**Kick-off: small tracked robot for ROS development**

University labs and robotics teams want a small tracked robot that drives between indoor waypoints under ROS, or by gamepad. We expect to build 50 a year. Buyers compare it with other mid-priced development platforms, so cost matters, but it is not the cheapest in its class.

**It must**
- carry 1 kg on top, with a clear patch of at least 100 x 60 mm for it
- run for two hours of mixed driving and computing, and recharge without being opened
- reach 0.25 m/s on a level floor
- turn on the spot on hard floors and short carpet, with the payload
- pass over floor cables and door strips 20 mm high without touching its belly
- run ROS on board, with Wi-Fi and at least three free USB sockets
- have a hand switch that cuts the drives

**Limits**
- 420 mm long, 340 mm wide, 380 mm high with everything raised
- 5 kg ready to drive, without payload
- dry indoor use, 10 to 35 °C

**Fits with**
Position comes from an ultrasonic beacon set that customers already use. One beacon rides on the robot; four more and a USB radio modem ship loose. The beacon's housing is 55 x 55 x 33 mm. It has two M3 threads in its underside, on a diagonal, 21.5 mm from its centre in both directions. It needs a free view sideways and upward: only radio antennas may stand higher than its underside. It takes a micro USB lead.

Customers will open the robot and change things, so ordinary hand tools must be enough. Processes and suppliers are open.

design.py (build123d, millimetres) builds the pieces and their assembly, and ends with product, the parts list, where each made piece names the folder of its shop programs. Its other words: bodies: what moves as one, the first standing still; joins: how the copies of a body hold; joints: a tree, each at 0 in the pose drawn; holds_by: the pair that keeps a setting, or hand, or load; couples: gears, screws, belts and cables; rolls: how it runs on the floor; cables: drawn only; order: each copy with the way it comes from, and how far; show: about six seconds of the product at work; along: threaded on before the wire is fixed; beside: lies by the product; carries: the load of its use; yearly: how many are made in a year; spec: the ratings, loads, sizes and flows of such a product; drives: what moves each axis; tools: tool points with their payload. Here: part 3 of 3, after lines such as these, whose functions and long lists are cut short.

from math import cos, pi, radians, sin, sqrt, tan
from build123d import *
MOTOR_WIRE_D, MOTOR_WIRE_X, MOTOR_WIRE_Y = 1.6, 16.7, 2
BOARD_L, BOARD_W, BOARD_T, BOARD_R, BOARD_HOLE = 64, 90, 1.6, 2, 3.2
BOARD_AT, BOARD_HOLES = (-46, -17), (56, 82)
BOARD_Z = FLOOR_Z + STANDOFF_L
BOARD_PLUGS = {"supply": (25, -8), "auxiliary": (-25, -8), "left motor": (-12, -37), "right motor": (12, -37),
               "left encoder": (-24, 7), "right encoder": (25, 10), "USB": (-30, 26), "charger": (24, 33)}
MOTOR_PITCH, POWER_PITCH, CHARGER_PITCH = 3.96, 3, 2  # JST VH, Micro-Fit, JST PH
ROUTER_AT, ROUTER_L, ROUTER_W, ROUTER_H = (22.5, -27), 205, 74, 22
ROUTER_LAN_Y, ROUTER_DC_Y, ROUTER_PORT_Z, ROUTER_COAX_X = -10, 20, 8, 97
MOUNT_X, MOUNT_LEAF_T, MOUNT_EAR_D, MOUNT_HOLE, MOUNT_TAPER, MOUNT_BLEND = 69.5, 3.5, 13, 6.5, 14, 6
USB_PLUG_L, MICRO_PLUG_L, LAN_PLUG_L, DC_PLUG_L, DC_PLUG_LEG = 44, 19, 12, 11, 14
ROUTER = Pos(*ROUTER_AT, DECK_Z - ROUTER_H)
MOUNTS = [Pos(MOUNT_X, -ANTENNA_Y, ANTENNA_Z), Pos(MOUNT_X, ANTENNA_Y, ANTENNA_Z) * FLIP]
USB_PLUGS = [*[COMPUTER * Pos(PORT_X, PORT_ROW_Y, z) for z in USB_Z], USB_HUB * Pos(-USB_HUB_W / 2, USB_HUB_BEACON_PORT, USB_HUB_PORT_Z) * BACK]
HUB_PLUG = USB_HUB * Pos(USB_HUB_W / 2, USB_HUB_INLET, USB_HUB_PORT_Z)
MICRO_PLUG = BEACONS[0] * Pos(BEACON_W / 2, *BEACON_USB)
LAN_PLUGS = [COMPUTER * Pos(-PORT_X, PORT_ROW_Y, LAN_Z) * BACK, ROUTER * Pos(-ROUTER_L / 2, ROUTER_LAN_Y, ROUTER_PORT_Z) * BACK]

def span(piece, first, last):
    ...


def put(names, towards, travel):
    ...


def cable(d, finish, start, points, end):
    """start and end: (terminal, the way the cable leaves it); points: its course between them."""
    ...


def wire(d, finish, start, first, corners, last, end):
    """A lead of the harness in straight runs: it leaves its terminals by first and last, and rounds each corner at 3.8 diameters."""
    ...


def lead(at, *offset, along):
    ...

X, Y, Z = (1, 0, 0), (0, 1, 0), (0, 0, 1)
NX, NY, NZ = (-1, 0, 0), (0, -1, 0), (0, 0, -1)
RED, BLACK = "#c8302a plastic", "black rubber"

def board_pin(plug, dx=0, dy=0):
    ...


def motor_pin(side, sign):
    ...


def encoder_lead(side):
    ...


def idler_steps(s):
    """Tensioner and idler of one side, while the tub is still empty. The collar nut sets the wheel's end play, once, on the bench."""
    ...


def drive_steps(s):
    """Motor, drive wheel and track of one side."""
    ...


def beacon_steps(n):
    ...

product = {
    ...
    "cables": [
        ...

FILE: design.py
        *[wire(MOTOR_WIRE_D, colour, board_pin("left motor", sign * MOTOR_PITCH / 2), 24 + sign,
               [(-78, -60, 62 + sign), (-104, -66, 88 + sign), (-130 - 2 * sign, -66, 88 + sign)], 25, motor_pin(0, sign)) for sign, colour in ((1, RED), (-1, BLACK))],
        *[wire(MOTOR_WIRE_D, colour, board_pin("right motor", sign * MOTOR_PITCH / 2), 26 - sign,
               [(99 - sign, -54, 64 - sign), (99 - sign, 20, 64 - sign), (104 - sign, 66, 88 + sign), (130 + 2 * sign, 66, 88 + sign)], 25, motor_pin(1, sign))
          for sign, colour in ((1, RED), (-1, BLACK))],
        wire(3, BLACK, board_pin("left encoder"), 30, [(-100, -2, 88)], 13, encoder_lead(0)),
        wire(3, BLACK, board_pin("right encoder"), 33, [(-2, -38, 72), (76, -38, 72), (98, -22, 88)], 13, encoder_lead(1)),
        cable(3.5, BLACK, lead(USB_PLUGS[0], USB_PLUG_L, 0, 0, along=X),
              [(14, -3, 160), (2, -19, 156), (-28, -31, 150), (-80, -35, 148), (-108, -42, 147), (-119, -62, 148), (-119, -82, 140), (-116, -78, 118), (-103, -42, 96), (-97, -16, 66), (-95, 3, 46)],
              lead(Pos(*BOARD_AT, BOARD_Z + BOARD_T) * Pos(*BOARD_PLUGS["USB"]), -2, 0, 1, along=NX)),
        cable(4, BLACK, lead(USB_PLUGS[1], USB_PLUG_L, 0, 0, along=X),
              [(14, 22, 168), (20, 52, 152), (42, 86, 146), (86, 82, 147), (118, 45, 147), (145, 10, 148), (159, -28, 150), (153, -53, 149)],
              lead(HUB_PLUG, USB_PLUG_L, 0, 0, along=X)),
        cable(3, BLACK, lead(MICRO_PLUG, MICRO_PLUG_L, 0, 0, along=X),
              [(56, -34, 192), (59, -34, 184), (55, -35, 176), (46, -35, 171), (23, -36, 166), (0, -38, 156), (-10, -28, 147), (-2, -16, 146)],
              lead(USB_PLUGS[2], USB_PLUG_L, 0, 0, along=X)),
        cable(5, RED, lead(LAN_PLUGS[0], LAN_PLUG_L, 0, 0, along=X), [(-140, 5, 168), (-147, -12, 168), (-142, -30, 162), (-132, -46, 155), (-123, -52, 140), (-113, -45, 124)],
              lead(LAN_PLUGS[1], LAN_PLUG_L, 0, 0, along=X)),
        cable(1.8, "grey plastic", lead(MOUNTS[0], MOUNT_LEAF_T + 12, 0, 0, along=X), [(93, -120, 130), (99, -104, 128), (114, -93, 124)],
              lead(ROUTER, ROUTER_COAX_X, -ROUTER_W / 2, ROUTER_PORT_Z, along=NY)),
        cable(1.8, "grey plastic", lead(MOUNTS[1], MOUNT_LEAF_T + 12, 0, 0, along=X), [(98, 116, 129), (116, 60, 124)],
              lead(ROUTER, ROUTER_COAX_X, ROUTER_W / 2, ROUTER_PORT_Z, along=Y))],
    "order": [
        {"put": ["Tub-1"]},
        *idler_steps(0), *idler_steps(1),
        put(["Charging socket-1"], NX, 15), put(["Socket nut-1"], X, 12),
        *drive_steps(0), *drive_steps(1),
        put(["Main switch-1", "Switch rocker-1"], X, 22),
        {"group": "tray", "steps": [
            {"put": ["Tray-1"]}, put(span("Clinch nut", 1, 4), Z, 5), put(span("Clinch standoff", 1, 8), NZ, 10), put(span("Clinch stud", 1, 6), NZ, 12),
            put(["Drive board-1", "Converter-1"], Z, 10), put(span("Board screw", 1, 8), Z, 8), put(span("Fuse holder", 1, 2), Z, 12), put(span("Lock nut", 5, 6), Z, 8),
            put(["Main fuse-1", "Auxiliary fuse-1"], Z, 8), put(["Battery mat-1"], Z, 12),
            {"group": "pack", "steps": [{"put": ["Battery-1"]}, put(["Foam pad-7"], NX, 5), put(["Foam pad-8"], X, 5)]}, put(["@pack"], Z, 30),
            {"group": "battery clamp", "steps": [
                {"put": ["Battery bracket-1"]}, put(span("Clinch stud", 7, 8), NZ, 12), put(["Battery plug-1"], Z, 12), put(span("Lock nut", 7, 8), Z, 8),
                put(span("Foam pad", 1, 2), NZ, 30), put(span("Foam pad", 9, 10), NZ, 30)]}, put(["@battery clamp"], Z, 30),
            put(span("Bracket washer", 1, 4), Z, 10), put(span("Lock nut", 1, 4), Z, 10), put(["Battery socket-1"], Y, 10)]},
        put(["@tray"], Z, 70), put(span("Tray screw, thread lock", 1, 4), NZ, 8), put(span("Wire saddle", 1, 2), Z, 45),
        put(span("Deck post", 1, 4), Z, 70), put(span("Post screw, thread lock", 1, 4), NZ, 14),
        {"group": "deck", "steps": [
            {"put": ["Deck-1"]},
            put(span("Nylon standoff", 1, 4), Z, 10), put(span("Fitting screw", 5, 8), NZ, 14),
            put(span("Hub post", 1, 2), Z, 10), put(span("Fitting screw", 11, 12), NZ, 14),
            {"group": "mobile beacon", "steps": [*beacon_steps(1), put(span("Beacon post", 1, 2), NZ, 8), put(["Micro USB plug-1"], X, 8)]},
            put(["@mobile beacon"], Z, 40), put(span("Fitting screw", 9, 10), NZ, 14),
            *[step for n in (1, 2) for step in (
                {"group": f"antenna mount {n}", "steps": [{"put": [f"Antenna bracket-{n}"]}, put([f"Antenna socket-{n}"], X, 15), put([f"Antenna socket nut-{n}"], NX, 12)]},
                put([f"@antenna mount {n}"], NZ, 15))],
            put(span("Fitting screw", 1, 4), Z, 14), put(["Router-1"], NZ, 10),
            *[step for n in (1, 2) for step in (
                {"group": f"router strap {n}", "steps": [{"put": [f"Router strap-{n}"]}, put(span("Clinch nut", 2 * n + 3, 2 * n + 4), NZ, 5), put([f"Foam pad-{n + 2}"], Z, 26)]},
                put([f"@router strap {n}"], NZ, 26))],
            put(span("Strap screw", 1, 4), Z, 14), put(["Ethernet plug-2", "Supply plug-2"], NX, 14),
            put(["Computer-1", "Heat sink-1", "Fan-1", *span("Cooler pin", 1, 2), "Ethernet socket-1", "HDMI socket-1", "USB socket-1"], Z, 15),
            put(span("Board screw", 9, 12), Z, 8),
            put(span("USB plug", 1, 2), X, 12), put(["Ethernet plug-1", "Supply plug-1"], NX, 14)]},
        put(["@deck"], Z, 40), put(span("Deck screw", 1, 4), Z, 18),
        {"group": "USB hub", "steps": [{"put": ["USB hub-1"]}, put(["Hub plug-1"], X, 12), put(["USB plug-3"], NX, 12)]}, put(["@USB hub"], X, 130),
        {"group": "hub clamp", "steps": [{"put": ["Hub clamp-1"]}, put(span("Foam pad", 5, 6), NZ, 5)]}, put(["@hub clamp"], Z, 10), put(span("Clamp screw", 1, 2), Z, 12),
        *[put([f"Antenna stem-{n}", f"Antenna whip-{n}"], NX, 11) for n in (1, 2)],
        *[step for n in range(2, 6) for step in beacon_steps(n)],
        put(["Modem-1", "Modem pins-1"], Z, 20), put(["Stub antenna nut-6", "Stub antenna-6"], Z, 10)],
    "show": [{"move": {"roll": 400}, "seconds": 2}, {"move": {"roll": -200}, "seconds": 2.5}, {"move": {"roll": 0}, "seconds": 1.5}],
    "spec": {"grams": 4200, "volts": 22.2, "watts": 22, "run_hours": 2},
}
